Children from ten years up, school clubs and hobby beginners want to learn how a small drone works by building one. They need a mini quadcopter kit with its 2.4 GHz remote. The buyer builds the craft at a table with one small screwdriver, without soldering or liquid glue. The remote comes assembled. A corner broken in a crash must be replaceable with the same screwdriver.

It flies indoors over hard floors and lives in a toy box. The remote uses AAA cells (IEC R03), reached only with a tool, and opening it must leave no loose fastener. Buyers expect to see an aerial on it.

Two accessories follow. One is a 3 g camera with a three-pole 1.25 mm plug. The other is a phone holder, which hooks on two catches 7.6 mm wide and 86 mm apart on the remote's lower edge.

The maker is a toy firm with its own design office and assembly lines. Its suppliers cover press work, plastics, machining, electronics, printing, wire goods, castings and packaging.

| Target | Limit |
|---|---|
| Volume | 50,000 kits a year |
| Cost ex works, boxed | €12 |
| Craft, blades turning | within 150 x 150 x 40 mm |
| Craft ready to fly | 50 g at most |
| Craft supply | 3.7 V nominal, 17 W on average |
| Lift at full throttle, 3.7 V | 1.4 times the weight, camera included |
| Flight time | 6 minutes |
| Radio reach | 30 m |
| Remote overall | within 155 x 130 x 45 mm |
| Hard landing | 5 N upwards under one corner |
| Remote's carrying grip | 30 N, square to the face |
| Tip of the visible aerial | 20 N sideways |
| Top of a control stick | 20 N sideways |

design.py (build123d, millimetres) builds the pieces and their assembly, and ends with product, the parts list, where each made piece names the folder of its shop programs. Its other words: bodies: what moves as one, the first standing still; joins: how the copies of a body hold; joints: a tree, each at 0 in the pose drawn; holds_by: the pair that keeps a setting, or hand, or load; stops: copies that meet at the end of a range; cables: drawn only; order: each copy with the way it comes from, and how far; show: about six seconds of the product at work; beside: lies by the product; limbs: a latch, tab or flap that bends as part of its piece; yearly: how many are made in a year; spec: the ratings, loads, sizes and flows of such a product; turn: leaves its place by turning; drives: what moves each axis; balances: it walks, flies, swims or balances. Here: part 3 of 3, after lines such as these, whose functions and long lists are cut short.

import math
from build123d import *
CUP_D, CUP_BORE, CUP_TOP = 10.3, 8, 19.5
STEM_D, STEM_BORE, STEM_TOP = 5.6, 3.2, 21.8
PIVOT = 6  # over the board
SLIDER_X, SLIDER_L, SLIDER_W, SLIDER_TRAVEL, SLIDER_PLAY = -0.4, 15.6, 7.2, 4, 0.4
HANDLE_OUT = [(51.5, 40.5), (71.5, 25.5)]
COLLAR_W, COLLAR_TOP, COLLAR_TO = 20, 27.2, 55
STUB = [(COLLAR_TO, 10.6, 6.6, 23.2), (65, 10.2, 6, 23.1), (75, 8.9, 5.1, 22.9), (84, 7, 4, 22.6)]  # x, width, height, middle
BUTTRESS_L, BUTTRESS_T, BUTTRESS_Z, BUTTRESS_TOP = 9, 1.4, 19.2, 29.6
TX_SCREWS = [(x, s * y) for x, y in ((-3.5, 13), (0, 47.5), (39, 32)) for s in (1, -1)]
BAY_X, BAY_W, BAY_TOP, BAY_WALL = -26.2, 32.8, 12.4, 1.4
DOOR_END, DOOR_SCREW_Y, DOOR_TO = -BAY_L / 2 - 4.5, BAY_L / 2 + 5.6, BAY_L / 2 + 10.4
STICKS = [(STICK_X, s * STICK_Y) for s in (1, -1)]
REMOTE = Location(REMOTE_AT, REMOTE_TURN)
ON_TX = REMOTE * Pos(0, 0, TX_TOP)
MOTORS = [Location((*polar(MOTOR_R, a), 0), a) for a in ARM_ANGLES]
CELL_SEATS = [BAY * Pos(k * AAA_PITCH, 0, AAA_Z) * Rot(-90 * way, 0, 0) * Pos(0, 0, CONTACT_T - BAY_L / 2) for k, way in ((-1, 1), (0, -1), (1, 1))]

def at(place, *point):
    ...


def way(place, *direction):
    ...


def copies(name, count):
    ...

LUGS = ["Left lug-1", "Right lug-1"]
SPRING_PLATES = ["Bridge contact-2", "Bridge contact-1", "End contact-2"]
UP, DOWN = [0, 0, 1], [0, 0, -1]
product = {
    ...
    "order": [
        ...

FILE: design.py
        # The front shell lies face down in a nest, so that DOWN is from above: keys and slider lie in it by their weight, and it is not turned until it is closed.
        {"group": "remote", "steps": [
            {"put": ["Front shell-1"]},
            {"put": ["Antenna stub-1"], "path": [[0, 0, BUTTRESS_Z - COLLAR_TOP - 0.3], way(REMOTE, -35, 0, 0), [0, 0, -20]]},
            {"put": [*copies("Trim key", 8), "Slider-1", *copies("Shoulder key", 2)], "from": DOWN, "travel": 25},  # slider and switch both at off
            {"group": "transmitter", "steps": [
                {"put": ["Remote board-1"]},
                *[{"put": [f"{fixed}-{k + 1}", f"{moving}-{k + 1}"], "from": UP, "travel": 25} for fixed, moving, count in (
                    ("Key switch", "Key plunger", 8), ("Shoulder switch", "Shoulder plunger", 2), ("Power switch", "Power switch lever", 1)) for k in range(count)],
                *[{"put": [f"Stick module-{k}", f"Stick gimbal-{k}", f"Stick lever-{k}"], "from": UP, "travel": 25} for k in (1, 2)],
                {"put": ["Power LED-1"], "from": UP, "travel": 25},
                {"put": copies("Stick dome", 2), "from": UP, "travel": 25}]},
            {"put": ["@transmitter"], "from": DOWN, "travel": 40},
            {"put": copies("Board screw", len(TX_SCREWS)), "from": DOWN, "travel": 30},
            {"group": "rear", "steps": [
                {"put": ["Rear shell-1"]},
                *[step for k, name in enumerate(SPRING_PLATES) for step in (
                    {"group": f"sprung contact {k + 1}", "steps": [{"put": [name]}, {"put": [f"Cell spring-{k + 1}"], "from": way(CELL_SEATS[k], 0, 0, 1), "travel": 10}]},
                    {"put": [f"@sprung contact {k + 1}"], "from": DOWN, "travel": 25})],
                {"put": ["End contact-1"], "from": DOWN, "travel": 25}]},
            {"put": ["@rear"], "from": DOWN, "travel": 40},
            {"put": copies("Case screw", 4), "from": DOWN, "travel": 30},
            {"put": LUGS, "from": way(REMOTE, -1, 0, 0), "travel": 15},
            {"put": copies("AAA cell", 3), "from": DOWN, "travel": 20},
            {"put": ["Battery door-1"], "turn": {"at": at(REMOTE, BAY_X, DOOR_END, 0), "axis": way(REMOTE, 1, 0, 0), "angle": -33}, "from": DOWN, "travel": 20},
            {"put": ["Door screw-1"], "from": DOWN, "travel": 15}]},
        {"put": ["@remote"], "from": UP, "travel": 60},
    ],
    "show": [
        {"move": {"power": SLIDER_TRAVEL}, "seconds": 0.5},
        {"light": True, "seconds": 0.3},
        *[{"move": {**{f"rotor {k + 1}": (-1) ** (k + 1) * turn for k in range(4)}, **sticks}, "seconds": 1.3, "steady": True} for turn, sticks in (
            (720, {"throttle": 22}), (2160, {"throttle": 0, "pitch": 22}), (3600, {"pitch": 0, "roll": 22, "yaw": -22}), (4320, {"roll": 0, "yaw": 0}))],
    ],
    # Loads: a crash landing on one arm, a hand on the handle, a knock on the antenna, a thumb on a stick.
    "spec": {"grams": 182, "volts": 3.7, "watts": 17, "run_hours": 0.1,
             "loads": [{"on": "Arm-1", "newtons": 5, "way": UP, "at": at(MOTORS[0], CUP_D / 2 - 1, 0, 0)},
                       {"on": "Front shell-1", "newtons": 30, "way": UP, "at": at(REMOTE, HANDLE_OUT[1][0] - 2, 0, 6)},
                       {"on": "Antenna stub-1", "newtons": 20, "way": DOWN, "at": at(REMOTE, STUB[-1][0] - 1, 0, STUB[-1][3])},
                       {"on": "Stick dome-1", "newtons": 20, "way": way(REMOTE, 1, 0, 0), "at": at(ON_TX, *STICKS[0], PIVOT + STEM_TOP)}]},
}
